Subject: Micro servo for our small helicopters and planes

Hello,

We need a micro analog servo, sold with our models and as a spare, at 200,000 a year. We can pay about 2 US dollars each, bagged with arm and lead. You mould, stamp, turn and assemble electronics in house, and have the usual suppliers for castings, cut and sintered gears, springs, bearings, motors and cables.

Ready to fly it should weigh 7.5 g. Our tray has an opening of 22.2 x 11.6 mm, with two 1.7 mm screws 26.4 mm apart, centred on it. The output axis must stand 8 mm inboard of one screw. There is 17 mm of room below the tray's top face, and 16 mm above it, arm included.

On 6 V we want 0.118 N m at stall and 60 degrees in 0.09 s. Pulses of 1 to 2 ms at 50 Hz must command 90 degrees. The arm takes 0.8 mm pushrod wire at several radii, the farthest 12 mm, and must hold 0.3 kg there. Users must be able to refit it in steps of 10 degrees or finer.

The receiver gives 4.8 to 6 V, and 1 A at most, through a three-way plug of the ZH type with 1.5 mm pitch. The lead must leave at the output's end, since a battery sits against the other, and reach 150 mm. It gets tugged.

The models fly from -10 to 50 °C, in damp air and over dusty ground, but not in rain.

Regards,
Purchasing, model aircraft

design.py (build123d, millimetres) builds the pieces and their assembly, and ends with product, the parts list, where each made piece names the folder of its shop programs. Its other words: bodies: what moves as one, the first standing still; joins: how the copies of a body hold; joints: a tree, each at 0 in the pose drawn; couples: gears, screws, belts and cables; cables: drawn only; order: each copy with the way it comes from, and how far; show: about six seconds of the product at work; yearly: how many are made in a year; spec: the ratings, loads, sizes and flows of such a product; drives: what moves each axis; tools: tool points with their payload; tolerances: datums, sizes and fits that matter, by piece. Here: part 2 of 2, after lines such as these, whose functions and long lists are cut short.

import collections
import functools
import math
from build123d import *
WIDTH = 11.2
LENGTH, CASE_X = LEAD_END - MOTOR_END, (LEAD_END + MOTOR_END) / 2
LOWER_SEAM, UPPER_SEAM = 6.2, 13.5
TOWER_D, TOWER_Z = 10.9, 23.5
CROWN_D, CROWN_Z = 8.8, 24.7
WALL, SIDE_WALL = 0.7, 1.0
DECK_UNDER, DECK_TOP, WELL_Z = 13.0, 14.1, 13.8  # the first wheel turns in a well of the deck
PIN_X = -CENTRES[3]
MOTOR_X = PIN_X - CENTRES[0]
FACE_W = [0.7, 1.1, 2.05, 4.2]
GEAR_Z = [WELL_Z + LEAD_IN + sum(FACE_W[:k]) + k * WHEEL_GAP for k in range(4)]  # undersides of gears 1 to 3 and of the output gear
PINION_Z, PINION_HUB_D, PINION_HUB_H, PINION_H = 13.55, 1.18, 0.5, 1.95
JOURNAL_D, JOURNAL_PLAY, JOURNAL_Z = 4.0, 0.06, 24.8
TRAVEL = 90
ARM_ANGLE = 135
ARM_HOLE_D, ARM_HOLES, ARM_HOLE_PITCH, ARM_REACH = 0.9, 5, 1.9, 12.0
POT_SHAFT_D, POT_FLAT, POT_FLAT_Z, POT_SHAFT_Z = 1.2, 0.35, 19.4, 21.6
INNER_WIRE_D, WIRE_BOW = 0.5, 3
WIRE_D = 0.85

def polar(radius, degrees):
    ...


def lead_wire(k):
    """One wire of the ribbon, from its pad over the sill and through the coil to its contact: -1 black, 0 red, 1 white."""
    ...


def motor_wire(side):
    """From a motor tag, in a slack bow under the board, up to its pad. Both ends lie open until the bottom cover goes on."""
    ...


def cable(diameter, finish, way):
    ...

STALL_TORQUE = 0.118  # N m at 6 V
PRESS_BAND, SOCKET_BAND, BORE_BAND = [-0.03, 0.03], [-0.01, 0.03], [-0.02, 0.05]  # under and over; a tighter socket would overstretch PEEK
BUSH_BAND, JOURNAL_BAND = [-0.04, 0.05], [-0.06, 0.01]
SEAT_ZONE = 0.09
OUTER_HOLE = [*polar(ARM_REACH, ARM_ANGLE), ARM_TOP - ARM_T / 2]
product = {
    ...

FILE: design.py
    # Motor rail: 4.8 to 6 V from the receiver, 0.95 A at most, by the red and black wires of the lead to J1 on the board.
    # Logic rail: 4.1 to 5.4 V, 3 mA, through the diode D1, for the controller U1 and the potentiometer.
    # The white wire brings the 1 to 2 ms command pulse to J1 and U1.
    # Motor: the bridge Q1 to Q4 (3.6 A), by two wires from the pads M1. Potentiometer: its pins stand in RV1, and its wiper feeds U1.
    # There is no brake, fan or stop button: taking the supply away stops it.
    "cables": [
        *[cable(WIRE_D, finish, lead_wire(k)) for k, finish in ((-1, "black plastic"), (0, "#c8202a plastic"), (1, "#dcdce6 plastic"))],
        *[cable(INNER_WIRE_D, finish, motor_wire(side)) for side, finish in ((-1, "black plastic"), (1, "#c8202a plastic"))],
    ],
    "order": [
        {"put": ["Middle case-1"]},
        {"put": ["Gear pin-1"], "from": [0, 0, 1], "travel": 12},
        {"group": "motor", "steps": [
            {"put": ["Motor can-1", "Motor end cap-1", "Motor rotor-1"]},
            {"put": ["Motor pinion-1"], "from": [0, 0, 1], "travel": 5},
        ]},
        {"put": ["@motor"], "from": [0, 0, -1], "travel": 18},
        {"put": ["Potentiometer-1", "Potentiometer shaft-1"], "from": [0, 0, -1], "travel": 24},
        {"put": ["First gear-1"], "from": [0, 0, 1], "travel": 12},
        {"put": ["Second gear-1"], "from": [0, 0, 1], "travel": 12},
        {"put": ["Third gear-1"], "from": [0, 0, 1], "travel": 12},
        {"put": ["Output gear-1"], "from": [0, 0, 1], "travel": 10},  # home on the shaft's tip, with an anvil under its tail
        {"put": ["Gear cover-1"], "from": [0, 0, 1], "travel": 18},
        {"put": ["Amplifier board-1"], "from": [0, 0, -1], "travel": 10},  # over the potentiometer's pins; these and the motor's wires are then soldered on its open face
        {"put": ["Bottom cover-1"], "from": [0, 0, -1], "travel": 12},
        {"put": ["Case screw-2", "Case screw-3"], "from": [0, 0, -1], "travel": 18},
        {"put": ["Case screw-1"], "from": [0, 0, 1], "travel": 26},
        {"put": ["Arm-1"], "from": [0, 0, 1], "travel": 6},
        {"put": ["Arm screw-1"], "from": [0, 0, 1], "travel": 8},
        # The plug is really on the lead before this is soldered to the board
        {"put": ["Plug housing-1", "Plug contact-1", "Plug contact-2", "Plug contact-3"], "from": [0, 0, 1], "travel": 5},
    ],
    "show": [
        {"move": {"output": TRAVEL / 2}, "seconds": 1},
        {"move": {"output": -TRAVEL / 2}, "seconds": 1.6},
        {"move": {"output": 20}, "seconds": 1},
        {"move": {"output": -20}, "seconds": 0.8},
        {"move": {"output": TRAVEL / 2}, "seconds": 0.8},
        {"move": {"output": 0}, "seconds": 0.8},
    ],
    # The bores that hold or bear a shaft keep a close band, which leaves a bearing 0.01 of play at least, and the shaft seats keep their places
    "tolerances": {
        "Middle case": {
            "datums": [[CASE_X, (WALL - WIDTH) / 2, UPPER_SEAM], [0, 0, DECK_TOP], [MOTOR_X, 0, UPPER_SEAM]],
            "features": [{"at": [PIN_X, 0, WELL_Z], "size": PRESS_BAND, "position": SEAT_ZONE}, {"at": [0, 0, DECK_TOP], "size": BORE_BAND},
                         {"at": [MOTOR_X, 0, UPPER_SEAM], "position": SEAT_ZONE}],
        },
        "Gear cover": {"features": [{"at": [0, 0, CROWN_Z - WALL / 2], "size": BUSH_BAND, "position": SEAT_ZONE},
                                    {"at": [PIN_X, 0, TOWER_Z], "size": BORE_BAND, "position": SEAT_ZONE}]},
        "Motor pinion": {"features": [{"at": [0, 0, PINION_H / 2], "size": PRESS_BAND}]},
        **{gear: {"features": [{"at": [0, 0, face_w], "size": BORE_BAND}]} for gear, face_w in zip(("First gear", "Second gear", "Third gear"), FACE_W)},
        "Output gear": {"features": [{"at": [0, 0, (POT_FLAT_Z - GEAR_Z[3]) / 2], "size": SOCKET_BAND},
                                     {"at": [JOURNAL_D / 2, 0, TOWER_Z - GEAR_Z[3]], "size": JOURNAL_BAND}]},
    },
    "spec": {
        "grams": 7.5,
        "volts": 6,
        "celsius": [-10, 50],
        "loads": [
            {"joint": "output", "newton_metres": STALL_TORQUE},
            {"on": "Arm-1", "newtons": 1000 * STALL_TORQUE / ARM_REACH, "way": [*polar(1, ARM_ANGLE + 90), 0], "at": OUTER_HOLE},
        ],
    },
}
